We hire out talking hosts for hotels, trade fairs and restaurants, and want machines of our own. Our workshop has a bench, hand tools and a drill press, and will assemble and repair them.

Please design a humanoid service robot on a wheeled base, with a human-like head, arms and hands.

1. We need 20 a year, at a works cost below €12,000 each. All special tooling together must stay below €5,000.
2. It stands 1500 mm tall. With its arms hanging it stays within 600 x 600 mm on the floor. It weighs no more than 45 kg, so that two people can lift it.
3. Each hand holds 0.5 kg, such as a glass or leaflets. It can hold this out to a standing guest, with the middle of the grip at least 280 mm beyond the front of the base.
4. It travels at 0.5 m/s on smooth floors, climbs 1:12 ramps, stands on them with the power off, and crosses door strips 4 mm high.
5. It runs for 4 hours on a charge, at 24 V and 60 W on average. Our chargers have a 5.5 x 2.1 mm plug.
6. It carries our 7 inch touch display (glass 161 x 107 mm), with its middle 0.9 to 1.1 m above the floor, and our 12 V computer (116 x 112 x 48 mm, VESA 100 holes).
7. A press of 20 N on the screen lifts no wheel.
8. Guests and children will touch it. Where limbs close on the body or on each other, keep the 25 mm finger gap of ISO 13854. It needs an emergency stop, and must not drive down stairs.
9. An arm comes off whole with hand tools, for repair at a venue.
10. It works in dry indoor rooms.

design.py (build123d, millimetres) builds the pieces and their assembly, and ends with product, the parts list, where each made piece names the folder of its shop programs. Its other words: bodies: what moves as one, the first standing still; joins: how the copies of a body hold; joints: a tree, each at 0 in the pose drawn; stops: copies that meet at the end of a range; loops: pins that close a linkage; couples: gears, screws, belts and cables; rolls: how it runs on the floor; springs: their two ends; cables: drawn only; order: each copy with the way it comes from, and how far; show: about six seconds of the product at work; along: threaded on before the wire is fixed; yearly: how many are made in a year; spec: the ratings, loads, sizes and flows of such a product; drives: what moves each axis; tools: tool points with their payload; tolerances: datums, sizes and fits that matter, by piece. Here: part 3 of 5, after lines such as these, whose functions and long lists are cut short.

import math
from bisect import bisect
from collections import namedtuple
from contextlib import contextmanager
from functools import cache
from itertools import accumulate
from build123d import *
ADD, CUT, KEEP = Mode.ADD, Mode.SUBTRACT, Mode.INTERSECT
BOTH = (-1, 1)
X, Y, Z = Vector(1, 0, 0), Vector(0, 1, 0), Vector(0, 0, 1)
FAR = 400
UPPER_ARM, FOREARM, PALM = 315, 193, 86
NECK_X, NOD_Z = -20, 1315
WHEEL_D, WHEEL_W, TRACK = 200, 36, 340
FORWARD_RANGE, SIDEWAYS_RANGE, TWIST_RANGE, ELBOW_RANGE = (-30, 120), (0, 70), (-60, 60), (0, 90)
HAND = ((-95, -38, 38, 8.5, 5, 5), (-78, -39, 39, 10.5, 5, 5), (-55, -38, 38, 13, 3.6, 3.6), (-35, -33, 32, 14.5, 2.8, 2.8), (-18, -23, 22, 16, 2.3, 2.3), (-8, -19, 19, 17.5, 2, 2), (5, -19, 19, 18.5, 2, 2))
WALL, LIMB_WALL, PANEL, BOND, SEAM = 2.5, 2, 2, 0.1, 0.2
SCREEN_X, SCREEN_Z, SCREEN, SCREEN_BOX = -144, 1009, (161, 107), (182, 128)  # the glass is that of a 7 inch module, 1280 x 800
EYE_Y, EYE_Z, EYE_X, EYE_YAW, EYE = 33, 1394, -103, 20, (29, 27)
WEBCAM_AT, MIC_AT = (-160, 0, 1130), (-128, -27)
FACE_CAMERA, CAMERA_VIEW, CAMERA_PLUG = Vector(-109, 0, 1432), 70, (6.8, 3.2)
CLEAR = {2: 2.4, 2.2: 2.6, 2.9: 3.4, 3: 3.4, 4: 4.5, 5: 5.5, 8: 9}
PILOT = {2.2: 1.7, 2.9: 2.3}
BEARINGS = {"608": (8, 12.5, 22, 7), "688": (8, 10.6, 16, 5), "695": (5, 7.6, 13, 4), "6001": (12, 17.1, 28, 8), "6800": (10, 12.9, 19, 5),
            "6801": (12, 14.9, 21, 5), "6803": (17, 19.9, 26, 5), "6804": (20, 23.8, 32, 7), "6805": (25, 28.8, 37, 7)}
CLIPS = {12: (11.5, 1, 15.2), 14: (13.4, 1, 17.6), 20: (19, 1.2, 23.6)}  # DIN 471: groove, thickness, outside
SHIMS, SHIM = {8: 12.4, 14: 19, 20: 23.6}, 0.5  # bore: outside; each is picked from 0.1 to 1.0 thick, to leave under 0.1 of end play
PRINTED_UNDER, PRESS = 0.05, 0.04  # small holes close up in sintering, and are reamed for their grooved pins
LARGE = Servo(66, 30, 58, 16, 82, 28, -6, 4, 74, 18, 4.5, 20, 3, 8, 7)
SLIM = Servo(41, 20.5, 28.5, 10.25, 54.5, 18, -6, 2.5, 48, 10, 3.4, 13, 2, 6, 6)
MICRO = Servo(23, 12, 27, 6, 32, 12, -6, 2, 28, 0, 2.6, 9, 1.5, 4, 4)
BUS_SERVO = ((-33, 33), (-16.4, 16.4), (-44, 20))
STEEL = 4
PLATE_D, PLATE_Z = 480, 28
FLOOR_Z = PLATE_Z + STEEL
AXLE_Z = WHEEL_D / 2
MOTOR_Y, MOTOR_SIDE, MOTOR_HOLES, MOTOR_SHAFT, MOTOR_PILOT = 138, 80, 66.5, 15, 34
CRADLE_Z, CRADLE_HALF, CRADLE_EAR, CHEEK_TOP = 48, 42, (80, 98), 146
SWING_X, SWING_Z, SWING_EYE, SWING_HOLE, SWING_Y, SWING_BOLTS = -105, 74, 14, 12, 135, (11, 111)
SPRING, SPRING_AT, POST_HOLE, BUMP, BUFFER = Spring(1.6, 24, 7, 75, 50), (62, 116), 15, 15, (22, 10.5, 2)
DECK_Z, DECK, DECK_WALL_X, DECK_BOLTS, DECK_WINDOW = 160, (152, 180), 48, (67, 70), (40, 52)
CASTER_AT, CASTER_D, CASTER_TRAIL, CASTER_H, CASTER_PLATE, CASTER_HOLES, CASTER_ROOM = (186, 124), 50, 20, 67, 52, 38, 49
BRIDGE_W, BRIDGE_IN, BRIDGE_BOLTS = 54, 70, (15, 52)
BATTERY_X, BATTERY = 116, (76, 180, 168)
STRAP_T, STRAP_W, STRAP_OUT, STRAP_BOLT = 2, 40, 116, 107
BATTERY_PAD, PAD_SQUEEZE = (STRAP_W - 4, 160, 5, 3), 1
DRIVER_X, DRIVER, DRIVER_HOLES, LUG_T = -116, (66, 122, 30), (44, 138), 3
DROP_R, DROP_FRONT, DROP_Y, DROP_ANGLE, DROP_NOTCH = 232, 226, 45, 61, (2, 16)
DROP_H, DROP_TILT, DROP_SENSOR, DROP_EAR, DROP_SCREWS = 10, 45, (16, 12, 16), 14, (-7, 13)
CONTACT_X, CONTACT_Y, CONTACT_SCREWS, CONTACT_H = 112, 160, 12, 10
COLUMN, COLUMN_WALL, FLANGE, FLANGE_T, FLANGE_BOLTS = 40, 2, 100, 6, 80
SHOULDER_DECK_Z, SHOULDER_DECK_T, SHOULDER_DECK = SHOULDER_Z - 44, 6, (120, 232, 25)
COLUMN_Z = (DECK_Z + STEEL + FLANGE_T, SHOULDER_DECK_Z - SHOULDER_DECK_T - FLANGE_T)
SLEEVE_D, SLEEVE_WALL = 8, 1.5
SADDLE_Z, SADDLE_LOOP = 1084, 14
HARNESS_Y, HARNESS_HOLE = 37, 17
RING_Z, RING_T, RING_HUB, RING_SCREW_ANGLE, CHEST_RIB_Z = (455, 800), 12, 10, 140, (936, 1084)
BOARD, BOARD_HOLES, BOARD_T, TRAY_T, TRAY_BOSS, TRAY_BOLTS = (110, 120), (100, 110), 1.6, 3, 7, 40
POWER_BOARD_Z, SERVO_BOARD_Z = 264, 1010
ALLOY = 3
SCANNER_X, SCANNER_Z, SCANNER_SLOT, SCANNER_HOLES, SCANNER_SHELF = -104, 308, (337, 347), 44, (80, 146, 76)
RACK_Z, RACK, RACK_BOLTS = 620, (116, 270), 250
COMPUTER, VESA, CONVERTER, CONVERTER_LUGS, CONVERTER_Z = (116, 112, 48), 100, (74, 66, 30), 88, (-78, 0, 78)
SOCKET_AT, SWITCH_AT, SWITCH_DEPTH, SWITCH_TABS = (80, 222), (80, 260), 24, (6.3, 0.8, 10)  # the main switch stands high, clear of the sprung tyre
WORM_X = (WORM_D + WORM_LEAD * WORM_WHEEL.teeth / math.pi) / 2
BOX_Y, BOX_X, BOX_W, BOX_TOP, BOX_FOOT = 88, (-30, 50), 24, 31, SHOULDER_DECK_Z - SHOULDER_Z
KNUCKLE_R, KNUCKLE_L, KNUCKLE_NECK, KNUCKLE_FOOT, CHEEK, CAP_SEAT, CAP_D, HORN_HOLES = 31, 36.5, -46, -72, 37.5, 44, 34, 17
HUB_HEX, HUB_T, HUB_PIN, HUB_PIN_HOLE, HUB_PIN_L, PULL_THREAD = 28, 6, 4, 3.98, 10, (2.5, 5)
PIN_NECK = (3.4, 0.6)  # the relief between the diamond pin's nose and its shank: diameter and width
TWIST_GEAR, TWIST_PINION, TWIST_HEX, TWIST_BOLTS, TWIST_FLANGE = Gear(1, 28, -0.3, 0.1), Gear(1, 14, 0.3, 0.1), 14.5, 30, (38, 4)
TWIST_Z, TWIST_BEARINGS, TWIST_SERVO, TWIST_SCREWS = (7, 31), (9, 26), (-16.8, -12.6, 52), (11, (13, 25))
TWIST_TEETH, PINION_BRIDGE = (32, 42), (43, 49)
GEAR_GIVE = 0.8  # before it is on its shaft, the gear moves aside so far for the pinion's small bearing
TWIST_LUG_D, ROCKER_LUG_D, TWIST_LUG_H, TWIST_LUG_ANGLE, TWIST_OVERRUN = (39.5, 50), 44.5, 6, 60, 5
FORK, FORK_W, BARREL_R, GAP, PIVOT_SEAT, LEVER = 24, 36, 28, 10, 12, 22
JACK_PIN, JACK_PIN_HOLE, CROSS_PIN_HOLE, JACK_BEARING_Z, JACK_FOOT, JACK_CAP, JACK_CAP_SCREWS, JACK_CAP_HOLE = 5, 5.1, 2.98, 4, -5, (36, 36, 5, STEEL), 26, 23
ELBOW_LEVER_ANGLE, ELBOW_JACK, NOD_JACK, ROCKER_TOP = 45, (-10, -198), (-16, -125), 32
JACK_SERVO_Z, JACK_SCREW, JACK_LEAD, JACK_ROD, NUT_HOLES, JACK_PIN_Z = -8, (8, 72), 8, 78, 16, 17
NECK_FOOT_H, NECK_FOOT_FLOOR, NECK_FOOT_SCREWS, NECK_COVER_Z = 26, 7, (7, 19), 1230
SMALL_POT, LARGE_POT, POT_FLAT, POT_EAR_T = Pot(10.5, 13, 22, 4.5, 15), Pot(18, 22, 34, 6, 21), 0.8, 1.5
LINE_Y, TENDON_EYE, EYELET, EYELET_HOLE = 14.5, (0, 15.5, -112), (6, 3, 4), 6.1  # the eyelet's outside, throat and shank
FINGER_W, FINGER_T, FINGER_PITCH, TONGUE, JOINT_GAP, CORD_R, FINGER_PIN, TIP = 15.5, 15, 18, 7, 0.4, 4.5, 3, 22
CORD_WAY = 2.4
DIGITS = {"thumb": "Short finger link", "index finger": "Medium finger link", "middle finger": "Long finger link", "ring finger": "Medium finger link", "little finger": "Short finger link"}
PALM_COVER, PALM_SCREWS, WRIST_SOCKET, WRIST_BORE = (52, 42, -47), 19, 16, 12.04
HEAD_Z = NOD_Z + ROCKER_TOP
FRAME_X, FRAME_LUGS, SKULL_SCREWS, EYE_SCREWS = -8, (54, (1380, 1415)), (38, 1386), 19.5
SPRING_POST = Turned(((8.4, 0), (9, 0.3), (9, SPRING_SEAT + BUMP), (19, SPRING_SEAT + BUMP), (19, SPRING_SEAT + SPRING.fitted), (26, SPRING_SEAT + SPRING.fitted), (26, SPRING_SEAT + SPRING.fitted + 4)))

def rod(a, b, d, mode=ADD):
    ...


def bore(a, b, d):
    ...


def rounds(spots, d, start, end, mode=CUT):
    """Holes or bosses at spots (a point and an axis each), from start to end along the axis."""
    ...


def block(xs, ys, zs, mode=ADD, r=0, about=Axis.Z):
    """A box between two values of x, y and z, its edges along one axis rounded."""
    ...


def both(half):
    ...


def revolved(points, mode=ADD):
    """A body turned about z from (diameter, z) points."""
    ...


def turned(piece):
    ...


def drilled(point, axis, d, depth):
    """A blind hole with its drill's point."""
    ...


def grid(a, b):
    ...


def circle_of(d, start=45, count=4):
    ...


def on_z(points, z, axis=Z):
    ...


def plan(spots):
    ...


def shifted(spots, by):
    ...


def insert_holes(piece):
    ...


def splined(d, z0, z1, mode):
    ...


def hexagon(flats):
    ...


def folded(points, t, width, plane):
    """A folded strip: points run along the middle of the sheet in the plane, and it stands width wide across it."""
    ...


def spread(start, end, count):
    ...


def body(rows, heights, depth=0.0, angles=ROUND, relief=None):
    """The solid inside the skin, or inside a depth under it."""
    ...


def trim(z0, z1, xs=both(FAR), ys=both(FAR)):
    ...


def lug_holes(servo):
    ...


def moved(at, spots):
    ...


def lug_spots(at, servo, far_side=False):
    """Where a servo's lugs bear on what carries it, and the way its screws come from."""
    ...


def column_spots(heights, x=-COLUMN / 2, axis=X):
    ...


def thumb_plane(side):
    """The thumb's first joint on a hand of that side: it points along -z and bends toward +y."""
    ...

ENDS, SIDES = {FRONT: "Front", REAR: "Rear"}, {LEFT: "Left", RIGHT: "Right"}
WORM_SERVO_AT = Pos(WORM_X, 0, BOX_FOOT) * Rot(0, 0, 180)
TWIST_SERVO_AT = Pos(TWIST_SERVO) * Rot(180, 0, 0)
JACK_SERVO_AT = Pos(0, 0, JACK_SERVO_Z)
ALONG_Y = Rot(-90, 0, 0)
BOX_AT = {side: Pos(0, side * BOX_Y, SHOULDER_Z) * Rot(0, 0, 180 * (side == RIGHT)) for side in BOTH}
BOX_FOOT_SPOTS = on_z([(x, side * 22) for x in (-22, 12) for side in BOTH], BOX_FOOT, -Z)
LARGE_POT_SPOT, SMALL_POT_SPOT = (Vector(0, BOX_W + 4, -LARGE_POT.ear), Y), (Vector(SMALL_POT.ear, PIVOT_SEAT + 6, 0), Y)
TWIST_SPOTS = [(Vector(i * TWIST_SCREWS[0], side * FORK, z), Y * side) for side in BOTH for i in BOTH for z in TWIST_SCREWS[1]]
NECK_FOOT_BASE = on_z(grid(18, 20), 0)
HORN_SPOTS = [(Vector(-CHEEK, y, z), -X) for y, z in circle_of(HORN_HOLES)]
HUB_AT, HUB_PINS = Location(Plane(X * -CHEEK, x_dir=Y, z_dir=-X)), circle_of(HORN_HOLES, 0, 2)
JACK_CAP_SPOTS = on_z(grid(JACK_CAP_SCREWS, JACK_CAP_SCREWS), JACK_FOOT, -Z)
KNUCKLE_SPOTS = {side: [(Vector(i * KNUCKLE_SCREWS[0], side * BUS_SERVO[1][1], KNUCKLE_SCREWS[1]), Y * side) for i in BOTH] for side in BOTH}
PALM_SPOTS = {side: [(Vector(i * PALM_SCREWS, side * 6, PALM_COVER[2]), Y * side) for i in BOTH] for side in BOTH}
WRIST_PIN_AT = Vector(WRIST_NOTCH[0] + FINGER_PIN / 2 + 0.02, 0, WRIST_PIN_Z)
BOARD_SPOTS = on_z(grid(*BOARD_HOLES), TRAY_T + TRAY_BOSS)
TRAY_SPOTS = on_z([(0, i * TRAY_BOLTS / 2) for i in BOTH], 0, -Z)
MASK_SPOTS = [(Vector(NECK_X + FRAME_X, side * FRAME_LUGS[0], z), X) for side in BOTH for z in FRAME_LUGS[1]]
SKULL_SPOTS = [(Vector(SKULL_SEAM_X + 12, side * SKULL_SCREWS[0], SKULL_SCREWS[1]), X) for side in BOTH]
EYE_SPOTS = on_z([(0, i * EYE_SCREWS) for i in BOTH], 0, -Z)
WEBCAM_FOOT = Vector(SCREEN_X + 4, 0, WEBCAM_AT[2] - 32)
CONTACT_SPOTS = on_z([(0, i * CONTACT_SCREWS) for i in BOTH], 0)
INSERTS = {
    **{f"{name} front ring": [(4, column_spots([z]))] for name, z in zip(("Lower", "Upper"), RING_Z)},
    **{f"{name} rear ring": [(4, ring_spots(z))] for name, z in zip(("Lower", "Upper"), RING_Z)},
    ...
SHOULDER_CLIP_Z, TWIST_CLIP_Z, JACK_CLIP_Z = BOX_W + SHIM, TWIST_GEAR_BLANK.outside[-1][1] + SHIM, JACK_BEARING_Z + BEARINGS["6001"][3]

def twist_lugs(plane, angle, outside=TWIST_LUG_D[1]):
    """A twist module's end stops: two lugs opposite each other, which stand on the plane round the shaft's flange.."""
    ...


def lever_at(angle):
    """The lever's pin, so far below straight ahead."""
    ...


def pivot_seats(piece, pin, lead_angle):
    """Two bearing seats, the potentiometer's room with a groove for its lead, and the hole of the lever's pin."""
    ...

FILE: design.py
# ================================================================ hand
def finger_section(z, less=0.0):
    with BuildSketch(Plane.XY.offset(z)) as section:
        RectangleRounded(FINGER_W - less, FINGER_T - less, 6 - less / 4)
    return section.sketch


def finger_root():
    """The tongue at a link's own joint, grooved for the cords, and the room for the fork that holds it."""
    r = FINGER_T / 2
    bore(-X * FINGER_W, X * FINGER_W, 2 * r + 1)
    block(both(FINGER_W), (0, FINGER_T), (-r - 0.5, r), CUT)
    block(both(FINGER_W), both(FINGER_T), (-3.5, r), CUT)
    rod(-X * TONGUE / 2, X * TONGUE / 2, 2 * r - 1)
    block(both(TONGUE / 2), both(r - 1.2), (-r - 1, 0))
    block(both(TONGUE / 2), (1.2 - r, -1), (0, r + 0.2))  # this heel meets the fork's floor when the joint is straight
    with BuildSketch(Plane.YZ) as groove:
        Rectangle(FINGER_T + 2, FINGER_T + 1)
        Circle(CORD_R - 1, mode=CUT)
    extrude(groove.sketch, amount=1.5, both=True, mode=CUT)
    bore(-X * FINGER_W, X * FINGER_W, FINGER_PIN + 0.2)


def finger_fork(at):
    """The slot and pin hole for the next link, whose joint lies at that place."""
    add(at * Pos(0, 0, -2) * Box(TONGUE + JOINT_GAP, FINGER_T + 4, FINGER_T + 5, mode=Mode.PRIVATE), mode=CUT)
    rounds(moved(at, [(Vector(), X)]), FINGER_PIN - PRINTED_UNDER, *both(FINGER_W / 2 + 1))


def cord_ways(z0, z1):
    rounds(on_z([(0, side * CORD_R) for side in BOTH], 0), CORD_WAY, z1, z0)


def fork_end(length):
    with BuildSketch(Plane.YZ) as side_view:
        Rectangle(FINGER_T + 2, length + 10, align=(Align.CENTER, Align.MIN))
        Circle(FINGER_T / 2)
    return side_view.sketch


@cache
def make_finger_link(length):
    """Its origin is its own joint; it points along -z and bends toward +y."""
    with BuildPart() as link:
        extrude(finger_section(0), amount=length + FINGER_T, dir=-Z)
        extrude(Pos(0, 0, -length) * fork_end(length), amount=FINGER_W, both=True, mode=KEEP)
        finger_root()
        finger_fork(Pos(0, 0, -length))
        cord_ways(-FINGER_T / 2, -length)
    return link.part


@cache
def make_fingertip():
    with BuildPart() as tip:
        loft([finger_section(0), finger_section(-TIP, 2.5)])
        fillet(tip.faces().sort_by(Axis.Z)[0].edges(), 5)
        finger_root()
        cord_ways(-FINGER_T / 2, -14)
        bore((0, -FINGER_T, -13.5), (0, FINGER_T, -13.5), 2.5)  # the cords are knotted here
    return tip.part


def finger_x(k):
    return (k - 2.5) * FINGER_PITCH


def palm_body(depth=0.0):
    return body(HAND, spread(-95, 5, 14), depth, spread(0, 360, 41)[:-1])


def palm_window(side, gap=0.0):
    with BuildSketch(Plane.XZ.offset(-side * 6)) as window:
        with Locations((0, PALM_COVER[2])):
            Trapezoid(PALM_COVER[0] + 10 - gap, PALM_COVER[1] - gap, 76)
        fillet(window.vertices(), 7)
    return window.sketch


@cache
def make_palm(side):
    """Its origin is the wrist; the palm faces the skirt, and the thumb is in front."""
    thumb, r, floor = Location(thumb_plane(side)), FINGER_T / 2, -WRIST_SOCKET - 1
    with BuildPart() as palm:
        add(palm_body())
        with BuildSketch(Plane.YZ):  # it ends in the knuckles' barrel
            with Locations((0, -PALM)):
                Circle(r)
            Polygon((-r + 1, -PALM), (r - 1, -PALM), (r - 0.5, -PALM + 8), (30, -PALM + 28), (30, -1), (-30, -1), (-30, -PALM + 28), (-r + 0.5, -PALM + 8), align=None)
        extrude(amount=FAR, both=True, mode=KEEP)
        rod(Z * -2, Z, BEARINGS["6801"][1] - 0.1)
        with BuildPart(mode=Mode.PRIVATE) as mound:
            extrude(finger_section(-FINGER_T), amount=FINGER_T + 10, dir=Z)
            extrude(fork_end(10), amount=FINGER_W, both=True, mode=KEEP)
        add(thumb * mound.part)
        root = Plane((-17, 0, -24), x_dir=thumb_plane(side).x_dir, z_dir=thumb_plane(side).z_dir)
        loft([thumb * finger_section(10), root * finger_section(0, -3)])
        finger_fork(thumb)
        for k in range(1, len(DIGITS)):
            block((finger_x(k) - (TONGUE + JOINT_GAP) / 2, finger_x(k) + (TONGUE + JOINT_GAP) / 2), both(FAR), (-FAR, -PALM + r + 0.5), CUT)
            rounds(on_z([(finger_x(k), i * CORD_R) for i in BOTH], -PALM), CORD_WAY, 0, 24)
        bore((-FAR, 0, -PALM), (FAR, 0, -PALM), FINGER_PIN - PRINTED_UNDER)
        extrude(palm_window(side), amount=30, dir=Y * side, mode=CUT)
        with BuildSketch(Plane.XZ):  # the tendons' room
            with Locations((0, PALM_COVER[2])):
                Trapezoid(PALM_COVER[0] + 8, PALM_COVER[1] - 2, 76)
            with Locations(*[(i * PALM_SCREWS, PALM_COVER[2]) for i in BOTH]):
                Circle(4, mode=CUT)
        extrude(amount=7, both=True, mode=CUT)
        for y in BOTH:
            bore((thumb * Pos(0, y * CORD_R, 7)).position, (-14, side * y * -2, -34), CORD_WAY)
        revolved([(0, 1), (WRIST_BORE + 0.6, 1), (WRIST_BORE, 0.7), (WRIST_BORE, floor), (0, floor - 0.3 * WRIST_BORE)], CUT)  # the wrist shaft's socket
        with BuildSketch(Plane.XZ):  # the lines fan out from it
            Polygon((-4, floor), (-14, floor - 12), (14, floor - 12), (4, floor), align=None)
        extrude(amount=4, both=True, mode=CUT)
        bore(WRIST_PIN_AT - Y * 30, WRIST_PIN_AT + Y * 30, FINGER_PIN - PRINTED_UNDER)
        insert_holes(f"{SIDES[side]} palm")
    return palm.part


@cache
def make_palm_cover(side):
    """The back of the hand."""
    with BuildPart() as cover:
        add(palm_body())
        extrude(palm_window(side, 0.6), amount=30, dir=Y * side, mode=KEEP)
        with BuildPart(mode=CUT):
            add(palm_body(LIMB_WALL))
            rounds(PALM_SPOTS[side], 8, 0, 20)
        rounds(PALM_SPOTS[side], CLEAR[3], -1, 5)
        rounds(PALM_SPOTS[side], 6.2, 3.5, 20)
    return cover.part


# ================================================================ neck and head frame
@cache
def make_neck_foot():
    with BuildPart() as foot:
        block(both(FORK_W / 2), both(FORK), (0, NECK_FOOT_H), r=3)
        block(both(FORK_W / 2 - 3), both(FORK - 8), (NECK_FOOT_FLOOR, NECK_FOOT_H), CUT, r=3)
        rounds(NECK_FOOT_BASE, CLEAR[4], 0, NECK_FOOT_FLOOR)
        insert_holes("Neck foot")
    return foot.part


@cache
def make_neck_rocker():
    """Its origin is the nod axis; the head's hollow shaft stands on its top."""
    with BuildPart() as rocker:
        rod(-Y * (FORK - 1), Y * (FORK - 1), 2 * BARREL_R)
        chamfer(rocker.edges().filter_by(GeomType.CIRCLE), 5)
        rod(Z * 15, Z * ROCKER_TOP, 2 * FORK - 3)
        block(both(FAR), both(GAP), (-FAR, 17), CUT)
        revolved([(0, 16), (24, 16), (12, ROCKER_TOP), (0, ROCKER_TOP)], CUT)
        pivot_seats("Neck rocker", lever_at(0), 90)
        insert_holes("Neck rocker")
        twist_lugs(Plane.XY.offset(ROCKER_TOP), TWIST_LUG_ANGLE + 90, ROCKER_LUG_D)
    return rocker.part


@cache
def make_head_frame():
    """Two cheeks on the twist housing, tied by a bow behind it; drawn where it stands in the robot."""
    face, (lug_y, lug_z) = NECK_X + FRAME_X, FRAME_LUGS
    rear = SKULL_SPOTS[0][0].X
    with BuildPart() as frame:
        for side in BOTH:
            block((NECK_X - FORK_W / 2, rear), (side * FORK, side * (FORK + 4)), (HEAD_Z + TWIST_Z[0] + 1, lug_z[0] + 14), r=3, about=Axis.Y)
            block((face, face + 4), (side * FORK, side * (lug_y + 5)), (lug_z[0] - 5, lug_z[1] + 5), r=3, about=Axis.X)
        block((rear - 7, rear), both(SKULL_SCREWS[0] + 6), (SKULL_SCREWS[1] - 7, SKULL_SCREWS[1] + 7), r=3, about=Axis.X)
        rounds(moved(Pos(NECK_X, 0, HEAD_Z), TWIST_SPOTS), CLEAR[3], 0, 4)
        rounds(moved(Pos(NECK_X, 0, HEAD_Z), TWIST_SPOTS), 6.5, 4, 40)
        rounds(MASK_SPOTS, CLEAR[3], 0, 4)
        insert_holes("Head frame")
    return frame.part


# ================================================================ chassis and column
def mirrored(x, y):
    return [(i * x, j * y) for i in BOTH for j in BOTH]


# Each drop sensor's holder stands on the chassis plate, its x pointing outward
DROP_AT = [*(Pos(x, y, FLOOR_Z) * Rot(0, 0, 180 * (x < 0)) for x in (-DROP_FRONT, DROP_R) for y in both(DROP_Y)),
           *(Rot(0, 0, 180 - side * DROP_ANGLE) * Pos(DROP_R, 0, FLOOR_Z) for side in BOTH)]
DROP_SEAT = Pos(0, 0, DROP_H) * Rot(0, -DROP_TILT, 0)
DROP_SPOTS, DROP_EAR_SPOTS = on_z([(DROP_SCREWS[0], side * DROP_SCREWS[1]) for side in BOTH], 0), moved(DROP_SEAT, on_z([(DROP_EAR, 0)], 0))
BRIDGE_HOLES = [(end * CASTER_AT[0] + x, y) for end in BOTH for x, y in mirrored(*BRIDGE_BOLTS)]
SWING_HOLES = [(SWING_X + x, y) for x, y in mirrored(*SWING_BOLTS)]
POST_HOLES = [(SPRING_AT[0], side * SPRING_AT[1]) for side in BOTH]
STRAP_HOLES = [(BATTERY_X + x, y) for x, y in mirrored(11, STRAP_BOLT)]
DRIVER_SCREWS = [(DRIVER_X + x, y) for x, y in grid(*DRIVER_HOLES)]
CONTACT_AT = [Pos(CONTACT_X, side * CONTACT_Y, PLATE_Z) for side in BOTH]
RACK_HOLES = [(0, i * RACK_BOLTS / 2) for i in BOTH]
CONVERTER_HOLES = [(i * CONVERTER_LUGS / 2, z) for z in CONVERTER_Z for i in BOTH]

COLUMN_HOLES = sorted([*RING_Z, *CHEST_RIB_Z, *(RACK_Z + z for x, z in RACK_HOLES), *(z + i * TRAY_BOLTS / 2 for z in (POWER_BOARD_Z, SERVO_BOARD_Z) for i in BOTH)])
FLANGE_HOLES = grid(FLANGE_BOLTS, FLANGE_BOLTS)
HARNESS_HOLES = [(0, side * HARNESS_Y) for side in BOTH]


# The holes of the flat pieces: diameter, whether it is tapped, and places
HOLES = {
    "Chassis plate": [(CLEAR[5], False, mirrored(*DECK_BOLTS) + BRIDGE_HOLES + SWING_HOLES + POST_HOLES), (4, True, DRIVER_SCREWS + STRAP_HOLES),
                      (3, True, [p for at in DROP_AT for p in plan(moved(at, DROP_SPOTS))]),
                      (CLEAR[3], False, [p for at in CONTACT_AT for p in plan(moved(at, CONTACT_SPOTS))]), (12, False, [(at.position.X, at.position.Y) for at in CONTACT_AT])],
    "Column deck": [(CLEAR[8], False, FLANGE_HOLES), (CLEAR[5], False, mirrored(*DECK_BOLTS))],
    "Nut plate": [(3, True, circle_of(TWIST_BOLTS)), (HARNESS_HOLE, False, [(0, 0)])],
    "Jack cap": [(3, True, plan(JACK_CAP_SPOTS)), (JACK_CAP_HOLE, False, [(0, 0)])],
    "Yoke hub": [(CLEAR[3], False, circle_of(HORN_HOLES)), (HUB_PIN_HOLE, False, HUB_PINS)],
    "Column flange": [(CLEAR[8], False, FLANGE_HOLES), (HARNESS_HOLE + 1, False, HARNESS_HOLES), (24, False, [(0, 0)])],
    "Shoulder deck": [(CLEAR[8], False, FLANGE_HOLES), (HARNESS_HOLE, False, HARNESS_HOLES),
                      (CLEAR[4], False, [p for side in BOTH for p in plan(moved(BOX_AT[side], BOX_FOOT_SPOTS))]),
                      (4, True, [p for side in BOTH for p in plan(lug_spots(BOX_AT[side] * WORM_SERVO_AT, LARGE))] + plan(moved(Pos(NECK_X, 0), NECK_FOOT_BASE)))],
    "Computer rack": [(CLEAR[4], False, RACK_HOLES + grid(VESA, VESA)), (36, False, [(0, 0), (0, -88), (0, 88)])],
    "Converter rack": [(CLEAR[4], False, RACK_HOLES + CONVERTER_HOLES)],
    "Battery pad": [],
}


def cut_holes(name):
    for d, tapped, points in HOLES[name]:
        rounds(on_z(points, 0), d, -1, 10)


@cache
def make_chassis_plate():
    with BuildPart() as plate:
        with BuildSketch() as outline:
            with Locations(Rot(0, 0, 90)):
                Circle(PLATE_D / 2)
            with Locations(*[(0, side * PLATE_D / 2) for side in BOTH]):
                RectangleRounded(WHEEL_D - 24, PLATE_D - TRACK + WHEEL_W + 10, 8, mode=CUT)
            with Locations(*mirrored(*CASTER_AT)):
                Circle(CASTER_ROOM, mode=CUT)
            fillet([v for v in outline.vertices() if abs(math.hypot(v.X, v.Y) - PLATE_D / 2) < 0.01], 4)
            with Locations(*[Pos(0, 0, -FLOOR_Z) * at * Pos(DROP_NOTCH[0], 0) for at in DROP_AT]):
                RectangleRounded(2 * DROP_NOTCH[1], DROP_NOTCH[1], 3, align=(Align.MIN, Align.CENTER), mode=CUT)
        extrude(amount=STEEL)
        cut_holes("Chassis plate")
    return plate.part


@cache
def make_flat(name, width, length, r, t):
    with BuildPart() as plate:
        with BuildSketch():
            RectangleRounded(width, length, r)
        extrude(amount=t)
        cut_holes(name)
    return plate.part


@cache
def make_shoulder_deck():
    with BuildPart() as deck:
        add(make_flat("Shoulder deck", *SHOULDER_DECK, SHOULDER_DECK_T))
        with BuildSketch():  # windows for the large servos
            for side in BOTH:
                with Locations((side * (LARGE.length / 2 - LARGE.shaft_in - WORM_X), side * BOX_Y)):
                    RectangleRounded(LARGE.length + 0.8, LARGE.width + 0.8, 2)
        extrude(amount=SHOULDER_DECK_T, mode=CUT)
    return deck.part


# Folded pieces: the points of the sheet's middle line in the plane yz, thickness, and width along x
Folded = namedtuple("Folded", "points t width")


def hat(inside, outside, height, t):
    half = [(inside + t / 2, height - t / 2), (inside + t / 2, t / 2), (outside, t / 2)]
    return [(-y, z) for y, z in half[::-1]] + half


WALL_LEG, WALL_H, WING_Z = DECK[0] / 2 - DECK_WALL_X, DECK_Z - FLOOR_Z, CASTER_H - FLOOR_Z
WING = [(BRIDGE_IN, STEEL / 2), (BRIDGE_IN, WING_Z + STEEL / 2), (CASTER_AT[1] + BRIDGE_W / 2, WING_Z + STEEL / 2)]
FOLDED = {
    "Deck wall": Folded([(WALL_LEG, STEEL / 2), (STEEL / 2, STEEL / 2), (STEEL / 2, WALL_H - STEEL / 2), (WALL_LEG, WALL_H - STEEL / 2)], STEEL, DECK[1]),
    "Swing bracket": Folded([(-36, STEEL / 2), (-STEEL / 2, STEEL / 2), (-STEEL / 2, SWING_Z - FLOOR_Z + SWING_EYE)], STEEL, 40),
    "Caster bridge": Folded([(-y, z) for y, z in WING[::-1]] + WING, STEEL, BRIDGE_W),
    "Battery strap": Folded(hat(BATTERY[1] / 2 + 2, STRAP_OUT, BATTERY[2] + BATTERY_PAD[3] - PAD_SQUEEZE + STRAP_T, STRAP_T), STRAP_T, STRAP_W),
    "Scanner shelf": Folded([(STRAP_T / 2, -SCANNER_SHELF[2]), (STRAP_T / 2, -STRAP_T / 2), (SCANNER_SHELF[1] - COLUMN / 2, -STRAP_T / 2)], STRAP_T, SCANNER_SHELF[0]),
}
SCANNER_ON_SHELF = -SCANNER_X - COLUMN / 2
FOLDED_HOLES = {
    "Deck wall": [(CLEAR[5], [(Vector(i * DECK_BOLTS[1], DECK_BOLTS[0] - DECK_WALL_X, z), axis) for i in BOTH for z, axis in ((STEEL, -Z), (WALL_H - STEEL, Z))]),
                  (DECK_WINDOW[0], [(Vector(i * DECK_WINDOW[1], 0, AXLE_Z - FLOOR_Z), Y) for i in BOTH])],
    "Swing bracket": [(CLEAR[5], on_z([(i * SWING_BOLTS[0], SWING_BOLTS[1] - SWING_Y) for i in BOTH], 0)), (CLEAR[8], [(Vector(0, -STEEL, SWING_Z - FLOOR_Z), Y)])],
    "Caster bridge": [(CLEAR[5], on_z(mirrored(*BRIDGE_BOLTS), 0) + on_z([(x, side * CASTER_AT[1] + y) for side in BOTH for x, y in grid(CASTER_HOLES, CASTER_HOLES)], WING_Z))],
    "Battery strap": [(CLEAR[4], on_z(mirrored(11, STRAP_BOLT), 0))],
    "Scanner shelf": [(CLEAR[4], [(Vector(0, 0, POWER_BOARD_Z + i * TRAY_BOLTS / 2 - SCANNER_Z), Y) for i in BOTH]),
                      (CLEAR[3], on_z([(x, SCANNER_ON_SHELF + y) for x, y in grid(SCANNER_HOLES, SCANNER_HOLES)], -STRAP_T))],
}


@cache
def make_folded(name):
    points, t, width = FOLDED[name]
    with BuildPart() as piece:
        folded(points, t, width, Plane.YZ)
        for d, spots in FOLDED_HOLES[name]:
            rounds(spots, d, -0.5, t + 0.5)
    return piece.part


CHEEK_FOOT = CRADLE_Z + 2 * STEEL  # where the bend ends
MOTOR_SCREWS = [(x, AXLE_Z + z) for x, z in grid(MOTOR_HOLES, MOTOR_HOLES)]


def cradle_floor(reach):
    """The cradle's floor as far as y = reach: a beam under the motors, with an ear for each spring."""
    ear_x, ear_y = CRADLE_EAR
    half = [(CRADLE_HALF, ear_y), (ear_x, ear_y), (ear_x, reach), (-CRADLE_HALF, reach)]
    with BuildSketch() as floor:
        Polygon(*[(x, -y) for x, y in half[::-1]], *half, align=None)
        fillet([v for v in floor.vertices() if abs(v.Y) < reach - 1], 5)
    return floor.sketch


def cradle_cheek():
    """A cheek above its bend, along x and z; the motor's pilot drops into its notch."""
    top, eye = MOTOR_SIDE / 2 + 6, (SWING_X - SWING_EYE, SWING_Z - SWING_EYE)
    with BuildSketch() as cheek:
        Polygon((-CRADLE_HALF, CHEEK_FOOT), (CRADLE_EAR[0], CHEEK_FOOT), (CRADLE_EAR[0], SWING_Z), (top, CHEEK_TOP), (-top, CHEEK_TOP), (eye[0], SWING_Z + SWING_EYE), eye, (-CRADLE_HALF, eye[1]), align=None)
        fillet([v for v in cheek.vertices() if v.Y > eye[1] + 1 or v.X < SWING_X], 8)
        with Locations((0, AXLE_Z + MOTOR_SIDE / 2)):
            SlotCenterToCenter(MOTOR_SIDE, MOTOR_PILOT + 0.2, rotation=90, mode=CUT)
    return cheek.sketch


@cache
def make_drive_cradle():
    """Drawn where it stands in the robot."""
    y, z = MOTOR_Y + STEEL / 2, CRADLE_Z + STEEL / 2
    with BuildPart() as cradle:
        folded([(-y, CHEEK_FOOT + 1), (-y, z), (y, z), (y, CHEEK_FOOT + 1)], STEEL, 2 * CRADLE_EAR[0], Plane.YZ)
        extrude(cradle_floor(FAR), amount=FAR, dir=Z, mode=KEEP)
        for side in BOTH:
            extrude(Plane.XZ.offset(-side * MOTOR_Y) * cradle_cheek(), amount=STEEL, dir=Y * side)
        rounds([(Vector(x, 0, z), Y) for x, z in MOTOR_SCREWS], CLEAR[5], *both(FAR))
        rounds([(Vector(SWING_X, 0, SWING_Z), Y)], SWING_HOLE, *both(FAR))
        rounds(on_z(POST_HOLES, CRADLE_Z), POST_HOLE, 0, STEEL)
    return cradle.part


def swing_to(face_z, x, z):
    """The angle, down from level, at which the cradle's face at face_z meets an edge at x, z."""
    return round(math.degrees(math.atan2(SWING_Z - z, x - SWING_X) - math.asin((SWING_Z - face_z) / math.hypot(x - SWING_X, SWING_Z - z))), 2)


SWING_RANGE = (swing_to(CRADLE_Z + STEEL, SPRING_AT[0] + SPRING_POST.outside[3][0] / 2, CRADLE_Z + STEEL + BUMP), swing_to(CRADLE_Z, SPRING_AT[0] + BUFFER[0] / 2, FLOOR_Z + BUFFER[2]))
POST_TAP = (5, 14, 4.2, 19)  # thread, its depth, the drill, its depth


@cache
def make_spring_post():
    """Its head takes the spring's push, and its shoulder ends the cradle's rise."""
    with BuildPart() as post:
        turned(SPRING_POST)
        drilled((0, 0, 0), -Z, *POST_TAP[2:])
        bore((0, 0, 0), Z * POST_TAP[1], POST_TAP[0])
    return post.part


@cache
def make_sensor_holder():
    """It tilts a drop sensor, which looks through its window."""
    x, y = DROP_SCREWS
    with BuildPart(mode=Mode.PRIVATE) as wall:
        block((-DROP_H - 8, DROP_EAR + 4), both(DROP_SENSOR[1] / 2 + 2), (-7, 0))
        bore((0, 0, 0), Z * -7, 10)
        bore((DROP_EAR, 0, 0), (DROP_EAR, 0, -7), PILOT[2.9])
    with BuildPart() as holder:
        add(DROP_SEAT * wall.part)
        trim(0, FAR, (x - 5, FAR))
        block((x - 5, x + 5), both(y + 4.5), (0, STEEL), r=3)
        rounds(DROP_SPOTS, CLEAR[3], 0, STEEL)
    return holder.part


@cache
def make_column():
    with BuildPart() as column:
        with BuildSketch(Plane.XY.offset(COLUMN_Z[0])):
            RectangleRounded(COLUMN, COLUMN, 2 * COLUMN_WALL)
            RectangleRounded(COLUMN - 2 * COLUMN_WALL, COLUMN - 2 * COLUMN_WALL, COLUMN_WALL, mode=CUT)
        extrude(amount=COLUMN_Z[1] - COLUMN_Z[0])
        rounds(column_spots(COLUMN_HOLES), CLEAR[4], 0, COLUMN)
        rounds(column_spots(COLUMN_HOLES), SLEEVE_D + 0.1, 0, COLUMN_WALL)
    return column.part


@cache
def make_board_tray():
    with BuildPart() as tray:
        with BuildSketch():
            RectangleRounded(*BOARD, 5)
            with GridLocations(56, 0, 2, 1):
                RectangleRounded(32, BOARD[1] - 28, 5, mode=CUT)
        extrude(amount=TRAY_T)
        rounds(BOARD_SPOTS, 8, -TRAY_BOSS, 0, ADD)
        rounds(TRAY_SPOTS, 10, -6, 0, ADD)
        insert_holes("Board tray")
    return tray.part


@cache
def make_board():
    with BuildPart() as board:
        with BuildSketch():
            Rectangle(*BOARD)
            with GridLocations(*BOARD_HOLES, 2, 2):
                Circle(1.6, mode=CUT)
        extrude(amount=BOARD_T)
    return board.part


@cache
def make_contact_block():
    """It insulates a charging contact, under the chassis plate."""
    with BuildPart() as holder:
        block(both(10), both(CONTACT_SCREWS + 6), (-CONTACT_H, 0), r=5)
        bore((0, 0, 0), -Z * CONTACT_H, CLEAR[4])
        bore((0, 0, 0), -Z * 5, 11)
        insert_holes("Contact block")
    return holder.part


# ================================================================ bought parts, drawn simply
def hex_prism(flats, z0, z1, mode=ADD):
    with BuildSketch(Plane.XY.offset(z0)) as section:
        Polygon(*hexagon(flats), align=None)
    extrude(section.sketch, amount=z1 - z0, mode=mode)


@cache
def make_screw(standard, d, length):
    with BuildPart() as screw:
        tip = [(0, -length), (0.77 * d, -length), (d, 0.12 * d - length), (d, 0)]
        if standard == "ISO4762":
            head = {2: 3.8, 3: 5.5, 4: 7, 5: 8.5, 8: 13}[d]
            revolved([*tip, (head, 0), (head, 0.9 * d), (0.9 * head, d), (0, d)])
            hex_prism(0.78 * d, 0.45 * d, d, CUT)
        elif standard == "ISO7380":
            revolved([*tip, (1.9 * d, 0), (1.9 * d, 0.08 * d), (1.72 * d, 0.22 * d), (1.3 * d, 0.42 * d), (0.8 * d, 0.55 * d), (0, 0.55 * d)])
            hex_prism(0.62 * d, 0.2 * d, d, CUT)
        elif standard == "ISO4026":
            revolved([*tip, (0, 0)])
            hex_prism(0.5 * d, -0.5 * d, 0, CUT)
        else:
            revolved([(0, -length), (0.2 * d, -length), (d, 0.8 * d - length), (d, 0), (1.9 * d, 0), (1.9 * d, 0.48 * d), (1.25 * d, 0.83 * d), (0, 0.83 * d)])
            for a, b in ((0.5, 0.12), (0.12, 0.5)):
                block(both(a * d), both(b * d), (0.4 * d, d), CUT)
    return screw.part


@cache
def make_tube(outside, inside, z0, z1):
    """Inserts, washers, bearing rings and the like."""
    with BuildPart() as tube:
        revolved([(inside, z0), (outside, z0), (outside, z1), (inside, z1)])
    return tube.part


@cache
def make_bush(hole, length):
    """A cable bush, its collar on z = 0."""
    with BuildPart() as bush:
        revolved([(hole - 3, -length), (hole - 0.6, -length), (hole, 0.5 - length), (hole, 0), (hole + 3, 0), (hole + 2, 1.2), (hole - 2, 1.2), (hole - 3, 0)])
    return bush.part


@cache
def make_saddle():
    """It stands on z = 0, and its tie closes round a harness that runs along y."""
    reach = HARNESS_Y - COLUMN / 2
    with BuildPart() as saddle:
        block(both(7), both(7), (0, 3), r=2, about=Axis.Z)
        block(both(3), both(2.5), (3, reach))
        rod((0, -2.5, reach), (0, 2.5, reach), SADDLE_LOOP + 2.4)
        bore((0, -3, reach), (0, 3, reach), SADDLE_LOOP)
    return saddle.part


@cache
def make_eyelet():
    """Its flange stands on z = 0, and its bore flares to both ends."""
    d, throat, shank = EYELET
    with BuildPart() as eyelet:
        with BuildSketch(Plane.XZ):
            with BuildLine():
                flare = ThreePointArc((d / 2 - 0.3, 1), (throat / 2, (1 - shank) / 2), (d / 2 - 0.3, -shank))
                Polyline(flare @ 1, (d / 2, -shank), (d / 2, 0), (d / 2 + 1, 0), (d / 2 + 1, 1), flare @ 0)
            make_face()
        revolve(axis=Axis.Z)
    return eyelet.part


@cache
def make_o_ring(inside, cord):
    with BuildPart() as ring:
        Torus((inside + cord) / 2, cord / 2)
    return ring.part


@cache
def make_nut(d, flats, height, collar=0.0):
    with BuildPart() as nut:
        hex_prism(flats, 0, height)
        if collar:
            rod(Z * height, Z * (height + collar), 0.9 * flats)
        bore((0, 0, 0), Z * (height + collar), d)
    return nut.part


@cache
def make_dowel(d, length):
    """Grooved pins are drawn without the raised grooves that hold them in nylon."""
    with BuildPart() as dowel:
        Cylinder(d / 2, length, align=(Align.CENTER, Align.CENTER, Align.MIN))
        chamfer(dowel.edges().filter_by(GeomType.CIRCLE), d / 10)
    return dowel.part


@cache
def make_pull_dowel(d, length):
    """A screw in its outer end draws it out again."""
    with BuildPart() as pin:
        add(make_dowel(d, length))
        bore(Z * length, Z * (length - PULL_THREAD[1]), PULL_THREAD[0])
    return pin.part


@cache
def make_diamond_pin(d, length, nose):
    """Its nose bears on two lands across y, so that it takes torque but lets the holes' distance stray by 0.07 each way."""
    with BuildPart() as pin:
        add(make_pull_dowel(d, length))
        with BuildSketch():
            Circle(d)
            Polygon((0.43 * d, 0), (0, 0.6 * d), (-0.43 * d, 0), (0, -0.6 * d), align=None, mode=CUT)
        extrude(amount=nose, mode=CUT)
        neck, width = PIN_NECK
        revolved([(neck, nose - width / 2), (2 * d, nose - width / 2), (2 * d, nose + width / 2), (neck, nose + width / 2)], CUT)
    return pin.part


def make_bearing_ring(name, outer):
    inside, ring, outside, width = BEARINGS[name]
    return make_tube(outside, ring + 0.3, 0, width) if outer else make_tube(ring, inside, 0, width)


@cache
def make_circlip(size):
    groove, t, outside = CLIPS[size]
    with BuildPart() as clip:
        with BuildSketch():
            Circle(outside / 2)
            Circle(groove / 2, mode=CUT)
            Rectangle(outside, 2, align=(Align.MIN, Align.CENTER), mode=CUT)
        extrude(amount=t)
    return clip.part


@cache
def make_servo_case(servo):
    middle = servo.length / 2 - servo.shaft_in
    with BuildPart() as case:
        block((-servo.shaft_in, servo.length - servo.shaft_in), both(servo.width / 2), (-servo.height, 0), r=2)
        block((middle - servo.lug_length / 2, middle + servo.lug_length / 2), both(servo.lug_width / 2), (servo.lug_z - servo.lug_t, servo.lug_z), r=2)
        rod((0, 0, 0), Z * servo.boss_h, servo.boss_d)
        bore(Z * -4, Z * servo.boss_h, servo.spline + 0.06)
        rounds(on_z(lug_holes(servo), servo.lug_z), servo.hole, -servo.lug_t, 0)
    return case.part


@cache
def make_servo_output(servo):
    top = servo.boss_h + servo.spline_h
    with BuildPart() as output:
        rod(Z * -3.95, Z * servo.boss_h, servo.spline)
        splined(servo.spline, servo.boss_h, top, ADD)
        bore(Z * (top - 6), Z * top, 2 if servo == MICRO else 3)
    return output.part


@cache
def make_bus_servo_case():
    xs, ys, zs = BUS_SERVO
    with BuildPart() as case:
        block(xs, ys, zs, r=3, about=Axis.X)
        bore(X * xs[0], X * (xs[0] + 10), 12.06)
        bore(X * xs[1], X * (xs[1] - 10), 4)
        rounds(KNUCKLE_SPOTS[-1] + KNUCKLE_SPOTS[1], 3, -6, 0)
    return case.part


@cache
def make_bus_servo_output():
    face = BUS_SERVO[0][0]
    with BuildPart() as output:
        rod(X * -CHEEK, X * (face - 0.3), 24)
        rod(X * (face - 0.3), X * (face + 9.95), 12)
        rounds(HORN_SPOTS, 3, -face - CHEEK + 0.3, 0)
        rounds(moved(HUB_AT, on_z(HUB_PINS, 0)), HUB_PIN + 0.02, -face - CHEEK + 0.3, 0)
    return output.part


@cache
def make_pot_case(pot):
    with BuildPart() as case:
        rod((0, 0, 0), Z * pot.height, pot.case)
        block((0, pot.ear + 2.9), both(2.9), (0, POT_EAR_T), r=2.8)
        bore((0, 0, 0), Z * pot.height, pot.rotor + 0.06)
        bore((pot.ear, 0, 0), (pot.ear, 0, POT_EAR_T), CLEAR[2.2])
    return case.part


@cache
def make_pot_rotor(pot):
    with BuildPart() as rotor:
        revolved([(pot.bore + 0.04, 0), (pot.rotor, 0), (pot.rotor, pot.height), (pot.bore + 0.04, pot.height)])
        half = math.sqrt((pot.bore / 2 + 0.3) ** 2 - (pot.bore / 2 - POT_FLAT) ** 2)
        block((pot.bore / 2 - POT_FLAT + 0.02, pot.bore / 2 + 0.1), both(half - 0.3), (0, pot.height))
    return rotor.part


@cache
def make_lead_screw():
    """It is bought plain, and its cross hole is drilled and reamed through the coupling on assembly."""
    with BuildPart() as screw:
        rod(Z * JACK_SCREW[0], Z * JACK_SCREW[1], 8)
        bore((-5, 0, JACK_PIN_Z), (5, 0, JACK_PIN_Z), CROSS_PIN_HOLE)
    return screw.part


@cache
def make_lead_nut():
    with BuildPart() as nut:
        revolved([(8.06, 0), (10.2, 0), (10.2, 1.5), (22, 1.5), (22, 5), (10.2, 5), (10.2, 15), (8.06, 15)])
        rounds(on_z(circle_of(NUT_HOLES, 0), 0), 3.5, 0, 6)
    return nut.part


MOTOR_SHAFT_END, KEY = TRACK / 2 - MOTOR_Y + WHEEL_W / 2 - 6.5, (5, 22)


@cache
def make_gearmotor():
    """Its face is z = 0, and its shaft points along +z; behind the gearing come motor, brake and encoder."""
    with BuildPart() as motor:
        block(both(MOTOR_SIDE / 2), both(MOTOR_SIDE / 2), (-58, 0), r=7)
        rod(Z * -58, Z * -108, MOTOR_SIDE - 4)
        rod(Z * -108, Z * -128, 56)
        rod(Z * -128, Z * -136, 46)
        rod((0, 0, 0), Z * STEEL, MOTOR_PILOT)
        bore(Z * -30, Z * STEEL, MOTOR_SHAFT + 5.06)
        rounds(on_z(grid(MOTOR_HOLES, MOTOR_HOLES), 0), 5, -12, 0)
    return motor.part


@cache
def make_gearmotor_shaft():
    hub = TRACK / 2 - MOTOR_Y - WHEEL_W / 2
    with BuildPart() as shaft:
        rod(Z * -29.95, Z * hub, MOTOR_SHAFT + 5)
        rod(Z * hub, Z * MOTOR_SHAFT_END, MOTOR_SHAFT)
        block((0, MOTOR_SHAFT / 2 + 2), both(KEY[0] / 2), (hub + 3, hub + 3 + KEY[1]))  # key, DIN 6885
        bore(Z * MOTOR_SHAFT_END, Z * (MOTOR_SHAFT_END - 14), 5)
    return shaft.part


@cache
def make_wheel():
    half, r = WHEEL_W / 2, WHEEL_D / 2
    with BuildPart() as wheel:
        Cylinder(r, WHEEL_W)
        fillet(wheel.edges().filter_by(GeomType.CIRCLE), 12)
        for end in BOTH:
            revolved([(40, end * half), (46, end * 4), (148, end * 4), (156, end * half)], CUT)
        rounds(on_z(circle_of(98, 0, 6), 0), 34, -5, 5)
        bore(Z * (half - 6), Z * half, 24)
        bore(-Z * half, Z * half, MOTOR_SHAFT + 0.04)
        block((0, MOTOR_SHAFT / 2 + 2.3), both(KEY[0] / 2 + 0.02), both(half), CUT)
    return wheel.part


@cache
def make_caster_plate():
    with BuildPart() as plate:
        block(both(CASTER_PLATE / 2), both(CASTER_PLATE / 2), (CASTER_H - 3, CASTER_H), r=5)
        rod(Z * (CASTER_H - 12), Z * (CASTER_H - 3), 12)
        rod(Z * (CASTER_H - 13.5), Z * (CASTER_H - 12), 18)
        rounds(on_z(grid(CASTER_HOLES, CASTER_HOLES), CASTER_H), CLEAR[5], -3, 0)
    return plate.part


@cache
def make_caster_fork():
    top, axle = CASTER_H - 3.05, Vector(CASTER_TRAIL, 0, CASTER_D / 2)
    with BuildPart() as fork:
        rod(Z * (top - 8.9), Z * top, 36)
        for side in BOTH:
            with BuildSketch(Plane.XZ.offset(side * 10.5)):
                Polygon((-11, top - 7), (axle.X - 5, axle.Z - 6), (axle.X + 6, axle.Z - 6), (axle.X + 7, axle.Z + 4), (12, top - 7), align=None)
            extrude(amount=side * 2.5)
        rod(axle - Y * 14, axle + Y * 14, 6)
        bore(Z * (top - 9), Z * top, 12.06)
    return fork.part


@cache
def make_caster_wheel():
    with BuildPart() as wheel:
        Cylinder(CASTER_D / 2, 20.6)
        fillet(wheel.edges().filter_by(GeomType.CIRCLE), 5)
        Hole(3.04)
    return wheel.part


@cache
def make_box(size, r=3, lugs=(), tapped=()):
    """A bought unit that stands on z = 0: lugs are holes in a foot plate, tapped are (diameter, places) in its underside."""
    with BuildPart() as unit:
        block(both(size[0] / 2), both(size[1] / 2), (0, size[2]), r=r)
        if lugs:
            d, points = lugs
            xs, ys = ([min(*(p[k] - d for p in points), -size[k] / 2), max(*(p[k] + d for p in points), size[k] / 2)] for k in (0, 1))
            block(xs, ys, (0, LUG_T), r=r)
            rounds(on_z(points, 0), CLEAR[d], 0, LUG_T)
        if tapped:
            rounds(on_z(tapped[1], 0), tapped[0], 0, 8)
    return unit.part


@cache
def make_scanner():
    with BuildPart() as scanner:
        revolved([(0, 0), (76, 0), (76, 22), (72, 23), (70, 39), (66, 41), (0, 41)])
        rounds(on_z(grid(SCANNER_HOLES, SCANNER_HOLES), 0), 3, 0, 8)
    return scanner.part


@cache
def make_display():
    """Its back plate bears on z = 0 and its glass looks along -z."""
    with BuildPart() as display:
        block(both(SCREEN[0] / 2), both(SCREEN[1] / 2), (-6.5, 8), r=2)
        block(both(SCREEN[0] / 2 + 9), both(45), (0, 2), r=3)
        rounds(on_z(grid(SCREEN[0] + 11, 80), 0), CLEAR[3], 0, 2)
    return display.part


@cache
def make_eye_display():
    with BuildPart() as display:
        block(both(EYE[0] / 2 + 2), both(EYE_SCREWS + 3), (-1.6, 0), r=2)
        block(both(EYE[0] / 2 - 0.3), both(EYE[1] / 2 - 0.3), (0, 5), r=7.8)
        rounds(EYE_SPOTS, CLEAR[2.2], 0, 2)
    return display.part


@cache
def make_webcam():
    """It stands on z = 0 and looks along -x."""
    middle = Vector(WEBCAM_AT) - WEBCAM_FOOT
    with BuildPart() as camera:
        with Locations(middle):
            Box(36, 62, 36)
        fillet(camera.edges(), 14)
        rod(middle, middle - X * 22, 20)
        bore(middle - X * 20.5, middle - X * 22, 12)
        block((middle.X + 14, middle.X + 19), both(CAMERA_PLUG[0] / 2), [middle.Z + z for z in both(CAMERA_PLUG[1] / 2)], CUT)  # the socket for its lead
        rod((0, 0, 0), Z * 9, 13)
        rod(Z * 7, middle - Z * 8, 9)
        rod((0, 0, 0), Z * -5, 4)
    return camera.part


@cache
def make_face_camera():
    """It looks along -z; the socket for its lead is in its back."""
    with BuildPart() as camera:
        rod((0, 0, 0), Z * 14, 10)
        block(both(CAMERA_PLUG[0] / 2), both(CAMERA_PLUG[1] / 2), (10, 14), CUT)
    return camera.part


@cache
def make_panel_device(head, depth):
    """A switch or socket: the panel's face is z = 0; head is its outline above, and its threaded body runs depth below."""
    with BuildPart() as device:
        revolved([(0, -depth), (head[0][0], -depth), *head, (0, head[-1][1])])
    return device.part


STOP_HEAD = ((22, 0), (30, 0), (30, 8), (22, 9), (22, 15), (40, 17), (40, 22), (30, 27))
SWITCH_HEAD = ((22, 0), (28, 0), (27, 3), (19, 3), (18, 5))


@cache
def make_main_switch():
    """Its leads push onto two tabs, in insulated receptacles."""
    width, t, length = SWITCH_TABS
    with BuildPart() as switch:
        add(make_panel_device(SWITCH_HEAD, SWITCH_DEPTH))
        for side in BOTH:
            block((side * 4, side * (4 + t)), both(width / 2), (-SWITCH_DEPTH - length, -SWITCH_DEPTH))
    return switch.part


@cache
def make_jack_socket():
    with BuildPart() as socket:
        revolved([(0, -13), (6.5, -13), (6.5, -8), (8, -8), (8, 0), (10, 0), (10, 2), (5.6, 2), (5.6, -7), (2, -7), (2, 1), (0, 1)])
    return socket.part


@cache
def make_speaker():
    with BuildPart() as speaker:
        revolved([(0, -17), (22, -17), (22, -10), (35, -3), (43, -2), (43, 0), (35, 0), (14, -6), (0, -5)])
    return speaker.part


# ================================================================ assembly: each copy's place, its body, and its step
# Screws without a lock nut are set with medium thread lock where they go into tapped metal.
SCREWS = {**{f"Screw M{d}x{length}": ("ISO7380", d, length) for d, length in ((3, 6), (3, 8), (3, 10), (3, 16), (3, 20), (4, 6), (4, 8), (4, 10), (4, 12), (4, 20), (4, 30))},
          **{f"Bolt M{d}x{length}": ("ISO4762", d, length) for d, length in ((2, 6), (3, 10), (4, 12), (4, 45), (4, 50), (4, 55), (5, 12), (5, 16), (8, 25))},
          "Set screw M4x8": ("ISO4026", 4, 8),
          **{f"Tapping screw {d}x{length}": ("TAPPING", d, length) for d, length in ((2.2, 6.5), (2.9, 9.5))}}
places, bodies, joins, order = {}, {"frame": []}, [], []
joints, couples, loops, stops, springs, drives, tools, cables, frames = [], [], [], [], [], [], [], [], {}
open_groups = [order]
HERE = Location()


def numbers(vector):
    return [round(v, 4) for v in Vector(vector)]


def point_in(at, point):
    return numbers((at * Pos(Vector(point))).position)


def way_in(at, way):
    return numbers((at * Pos(Vector(way))).position - at.position)


def new_copy(piece, at, body):
    places.setdefault(piece, []).append(at)
    name = f"{piece}-{len(places[piece])}"
    bodies.setdefault(body, []).append(name)
    return name


def step(copies, at, way, travel, sidestep=None):
    """The copies come from that way, and may end it with a step to the side."""
    route = {"path": [way_in(at, sidestep), way_in(at, way * travel)]} if sidestep else {"from": way_in(at, way), "travel": travel}
    open_groups[-1].append({"put": copies, **route})


def fit(piece, at, body, way=Z, travel=60, **joined):
    """Puts a copy in, coming along a way of its own axes, then its threaded inserts; joined names what it is pressed, glued or welded to."""
    name = new_copy(piece, at, body)
    step([name], at, way, travel)
    joins.extend([name, other, how] for how, other in joined.items())
    for d, spots in INSERTS.get(piece, ()):
        for point, axis in spots:
            fit(f"Insert M{d}", at * Location(Plane(point, z_dir=axis)), body, travel=10, press=name)
    return name


def fit_unit(parts, at, way=Z, travel=60, sidestep=None):
    """The parts of one bought unit go in together."""
    names = [new_copy(*part) for part in parts]
    step(names, at, way, travel, sidestep)
    return names


def screw(kind, at, spots, grip, body):
    """Screws whose threads begin at the spots, with their heads so far above."""
    return [fit(kind, at * Location(Plane(point + axis * grip, z_dir=axis)), body, travel=SCREWS[kind][2] + 4) for point, axis in spots]


def bolt(kind, at, spots, grip):
    """Bolts on the frame whose heads bear at the spots, with lock nuts behind the grip."""
    screw(kind, at, spots, 0, "frame")
    for point, axis in shifted(spots, -grip):
        fit(f"Lock nut M{SCREWS[kind][1]}", at * Location(Plane(point, z_dir=-axis)), "frame", travel=14)


def fit_bearing(name, at, housing, inner_body, outer_body, way, travel=30, sidestep=None):
    """Its shaft is a k5 fit, which is drawn and programmed at the nominal bore."""
    inner, outer = fit_unit([(f"Bearing {name} inner ring", at, inner_body), (f"Bearing {name} outer ring", at, outer_body)], at, way, travel, sidestep)
    joins.append([outer, housing, "glue"])
    return inner


@contextmanager
def aside(name, at=HERE, way=Z, travel=100, sidestep=None):
    """What is fitted inside is built aside, and then put in as one."""
    open_groups.append([])
    yield
    group = open_groups.pop()
    open_groups[-1].append({"group": name, "steps": group})
    step(["@" + name], at, way, travel, sidestep)


def hinge(name, on, moves, at, axis, span=None, posed=0, **more):
    joints.append({"name": name, "type": "hinge", "on": on, "moves": moves, "at": numbers(at.position), "axis": way_in(at, axis), **more,
                   **({"range": [end - posed for end in span]} if span else {})})


def drive(joint, by, rated, peak, speed, brake=False):
    """Each drive's current limit is set to its peak, but the nod's to its rated torque, 120 N at the jaw; at stall the worms would give 59 N m and the jacks 34 or more."""
    drives.append({"joint": joint, "by": by, "rated": rated, "peak": peak, "speed": speed, "brake": brake})


def fit_servo(name, at, output_at, on, body, way, travel=50):
    """A servo, whose output turns as a body of its own."""
    hinge(body, on, body, at, Z)
    return fit_unit([(f"{name} servo", at, on), (f"{name} servo output", output_at, body)], at, way, travel)


def meshed(servo, gear, pinion):
    """The place of a pinion that hangs from its servo, turned so that its teeth fall between the gear's."""
    toward = math.degrees(math.atan2(servo[1], servo[0]))
    return Pos(servo) * Rot(0, 0, toward * (1 + gear.teeth / pinion.teeth) + 180 + 180 / pinion.teeth) * Rot(180, 0, 0)


def fit_pot(name, pot, case_at, rotor_at, case_body, rotor_body):
    fit_unit([(f"{name} potentiometer", case_at, case_body), (f"{name} potentiometer rotor", rotor_at, rotor_body)], case_at, Z, 15)
    screw("Tapping screw 2.2x6.5", case_at, on_z([(pot.ear, 0)], 0), POT_EAR_T, case_body)

def fit_twist(name, at, fixed, turning, screws):
    """The hollow shaft stands on the fixed link; the housing and its servo walk round it."""
    shaft = fit("Twist shaft", at, fixed)
    screw(screws, at, on_z(circle_of(TWIST_BOLTS), 0), TWIST_FLANGE[1], fixed)
    pinion_body, pinion_at, on_pinion = f"{name} pinion", at * meshed(TWIST_SERVO, TWIST_GEAR, TWIST_PINION), at * Pos(*TWIST_SERVO[:2])
    with aside(f"{name} housing", at, Z, 50):
        housing = fit("Twist housing", at, turning)
        rings = [fit_bearing("6803", at * Pos(0, 0, TWIST_BEARINGS[0]), housing, fixed, turning, -Z),
                 fit_bearing("6803", at * Pos(0, 0, TWIST_BEARINGS[1]), housing, fixed, turning, Y, 45, Z * 6)]
        gear = fit("Twist gear", at, fixed, Y, 45)
        with aside(pinion_body, at, Z, 40):  # both its bearings are pressed onto the bare pinion
            pinion = fit("Twist pinion", pinion_at, pinion_body)
            journals = [fit_bearing(size, on_pinion * Pos(0, 0, top - BEARINGS[size][3]), housing, pinion_body, turning, way, 20)
                        for size, top, way in (("6800", PINION_BRIDGE[1], Z), ("695", TWIST_Z[1], -Z))]
        open_groups[-1][-1]["aside"] = {gear: way_in(at, Vector(*TWIST_SERVO[:2]).normalized() * -GEAR_GIVE)}
    joins.extend([ring, shaft, "press"] for ring in rings)
    fit("Shim 14", at * Pos(0, 0, TWIST_CLIP_Z - SHIM), fixed, travel=20)
    fit("Circlip 14", at * Pos(0, 0, TWIST_CLIP_Z), fixed, travel=20, snap=shaft)
    servo = fit_servo("Slim", at * TWIST_SERVO_AT, pinion_at, turning, pinion_body, -Z, 30)  # it finds its place on the spline before its lugs are screwed down
    joins.extend([other, pinion, "press"] for other in (*journals, servo[1]))
    screw("Tapping screw 2.9x9.5", at, lug_spots(TWIST_SERVO_AT, SLIM), SLIM.lug_t, turning)
    hinge(name, fixed, turning, at, Z, TWIST_RANGE)
    couples.append({"follows": pinion_body, "drive": name, "ratio": -TWIST_GEAR.teeth / TWIST_PINION.teeth, "between": [pinion, gear]})
    drive(name, servo, 3, 8, 150)


def fit_pivot(link, at, axle_at, fixed, moving):
    """Bearings, axle and potentiometer in a barrel. The first bearing is pressed onto the bare axle, and the second with the axle's collar on the anvil."""
    with aside(f"{moving} axle", at, Y):
        axle = fit("Pivot axle", axle_at * ALONG_Y, fixed)
        rings = [fit_bearing("688", at * ALONG_Y * Pos(0, 0, PIVOT_SEAT), link, fixed, moving, -Z, 50)]
    rings.append(fit_bearing("688", at * ALONG_Y * Pos(0, 0, -PIVOT_SEAT - 5), link, fixed, moving, -Z, 20))
    joins.extend([ring, axle, "press"] for ring in rings)
    fit("Axle spacer", axle_at * ALONG_Y, fixed, -Z, 15)
    seat_at = ALONG_Y * Pos(0, 0, SMALL_POT_SPOT[0].Y)
    fit_pot("Small", SMALL_POT, at * seat_at, axle_at * seat_at, moving, fixed)


def fit_jack(name, at, trunnion, eye, fixed, moving, rating):
    """A screw jack that swings on its trunnion and pulls on the lever's pin at eye; it comes in from -y."""
    foot = Vector(trunnion[0], 0, trunnion[1])
    length, way = (eye - foot).length, (eye - foot).normalized()
    jack = frames[f"{name} jack"] = at * Location(Plane(foot, x_dir=X - way * way.X, z_dir=way))
    rod_at, cradle_body, screw_body, rod_body = jack * Pos(0, 0, length - JACK_ROD), f"{name} jack", f"{name} screw", f"{name} rod"
    with aside(cradle_body, at, -Y, 60):
        cradle = fit("Jack cradle", jack, cradle_body)
        with aside(screw_body, jack, Z, 30):
            coupling = fit("Jack coupling", jack, screw_body)
            joins.append([fit_bearing("6001", jack * Pos(0, 0, JACK_BEARING_Z), cradle, screw_body, cradle_body, Z), coupling, "press"])
            fit("Circlip 12", jack * Pos(0, 0, JACK_CLIP_Z), screw_body, travel=20, snap=coupling)
            lead_screw = fit("Lead screw", jack, screw_body, travel=20)
            fit("Dowel 3x12", jack * Location(Plane((-6, 0, JACK_PIN_Z), z_dir=X)), screw_body, travel=15, press=coupling)
        fit("Jack cap", jack * Pos(0, 0, JACK_CLIP_Z), cradle_body, travel=70)
        screw("Screw M3x20", jack, JACK_CAP_SPOTS, 0, cradle_body)
        servo = fit_servo("Slim", jack * JACK_SERVO_AT, jack * JACK_SERVO_AT, cradle_body, screw_body, -Z, 30)
        joins.append([servo[1], coupling, "press"])
        screw("Tapping screw 2.9x9.5", jack, lug_spots(JACK_SERVO_AT, SLIM), SLIM.lug_t, cradle_body)
        with aside(rod_body, jack, Z, 70):
            fit("Jack rod", rod_at, rod_body)
            nut = fit("Lead screw nut", rod_at, rod_body, -Z, 20)
            screw("Screw M3x8", rod_at, on_z(circle_of(NUT_HOLES, 0, 2), 5, -Z), 3.5, rod_body)
        for side in BOTH:
            fit("Grooved pin 5x18", jack * Location(Plane(Y * side * (FORK + ALLOY - 18), z_dir=Y * side)), cradle_body, travel=20, press=cradle)
    hinge(cradle_body, fixed, cradle_body, jack, Y)
    joints.append({"name": rod_body, "type": "slide", "on": cradle_body, "moves": rod_body, "at": numbers(rod_at.position), "axis": way_in(jack, Z)})
    loops.append({"between": [rod_body, moving], "at": point_in(at, eye), "axis": way_in(at, Y)})
    couples.append({"follows": screw_body, "drive": rod_body, "ratio": -360 / JACK_LEAD, "between": [lead_screw, nut], "unit": True})
    drive(name, servo, *rating)


def fit_side_plate(name, at, side, body, spots_at, spots):
    fit(name, at * Pos(0, side * FORK + ALLOY * (side > 0), 0) * Rot(90, 0, 0), body, -Z * side, 30)
    screw("Screw M3x8", spots_at, [spot for spot in spots if (way_in(spots_at, spot[1])[1] > 0) == (side > 0)], ALLOY, body)
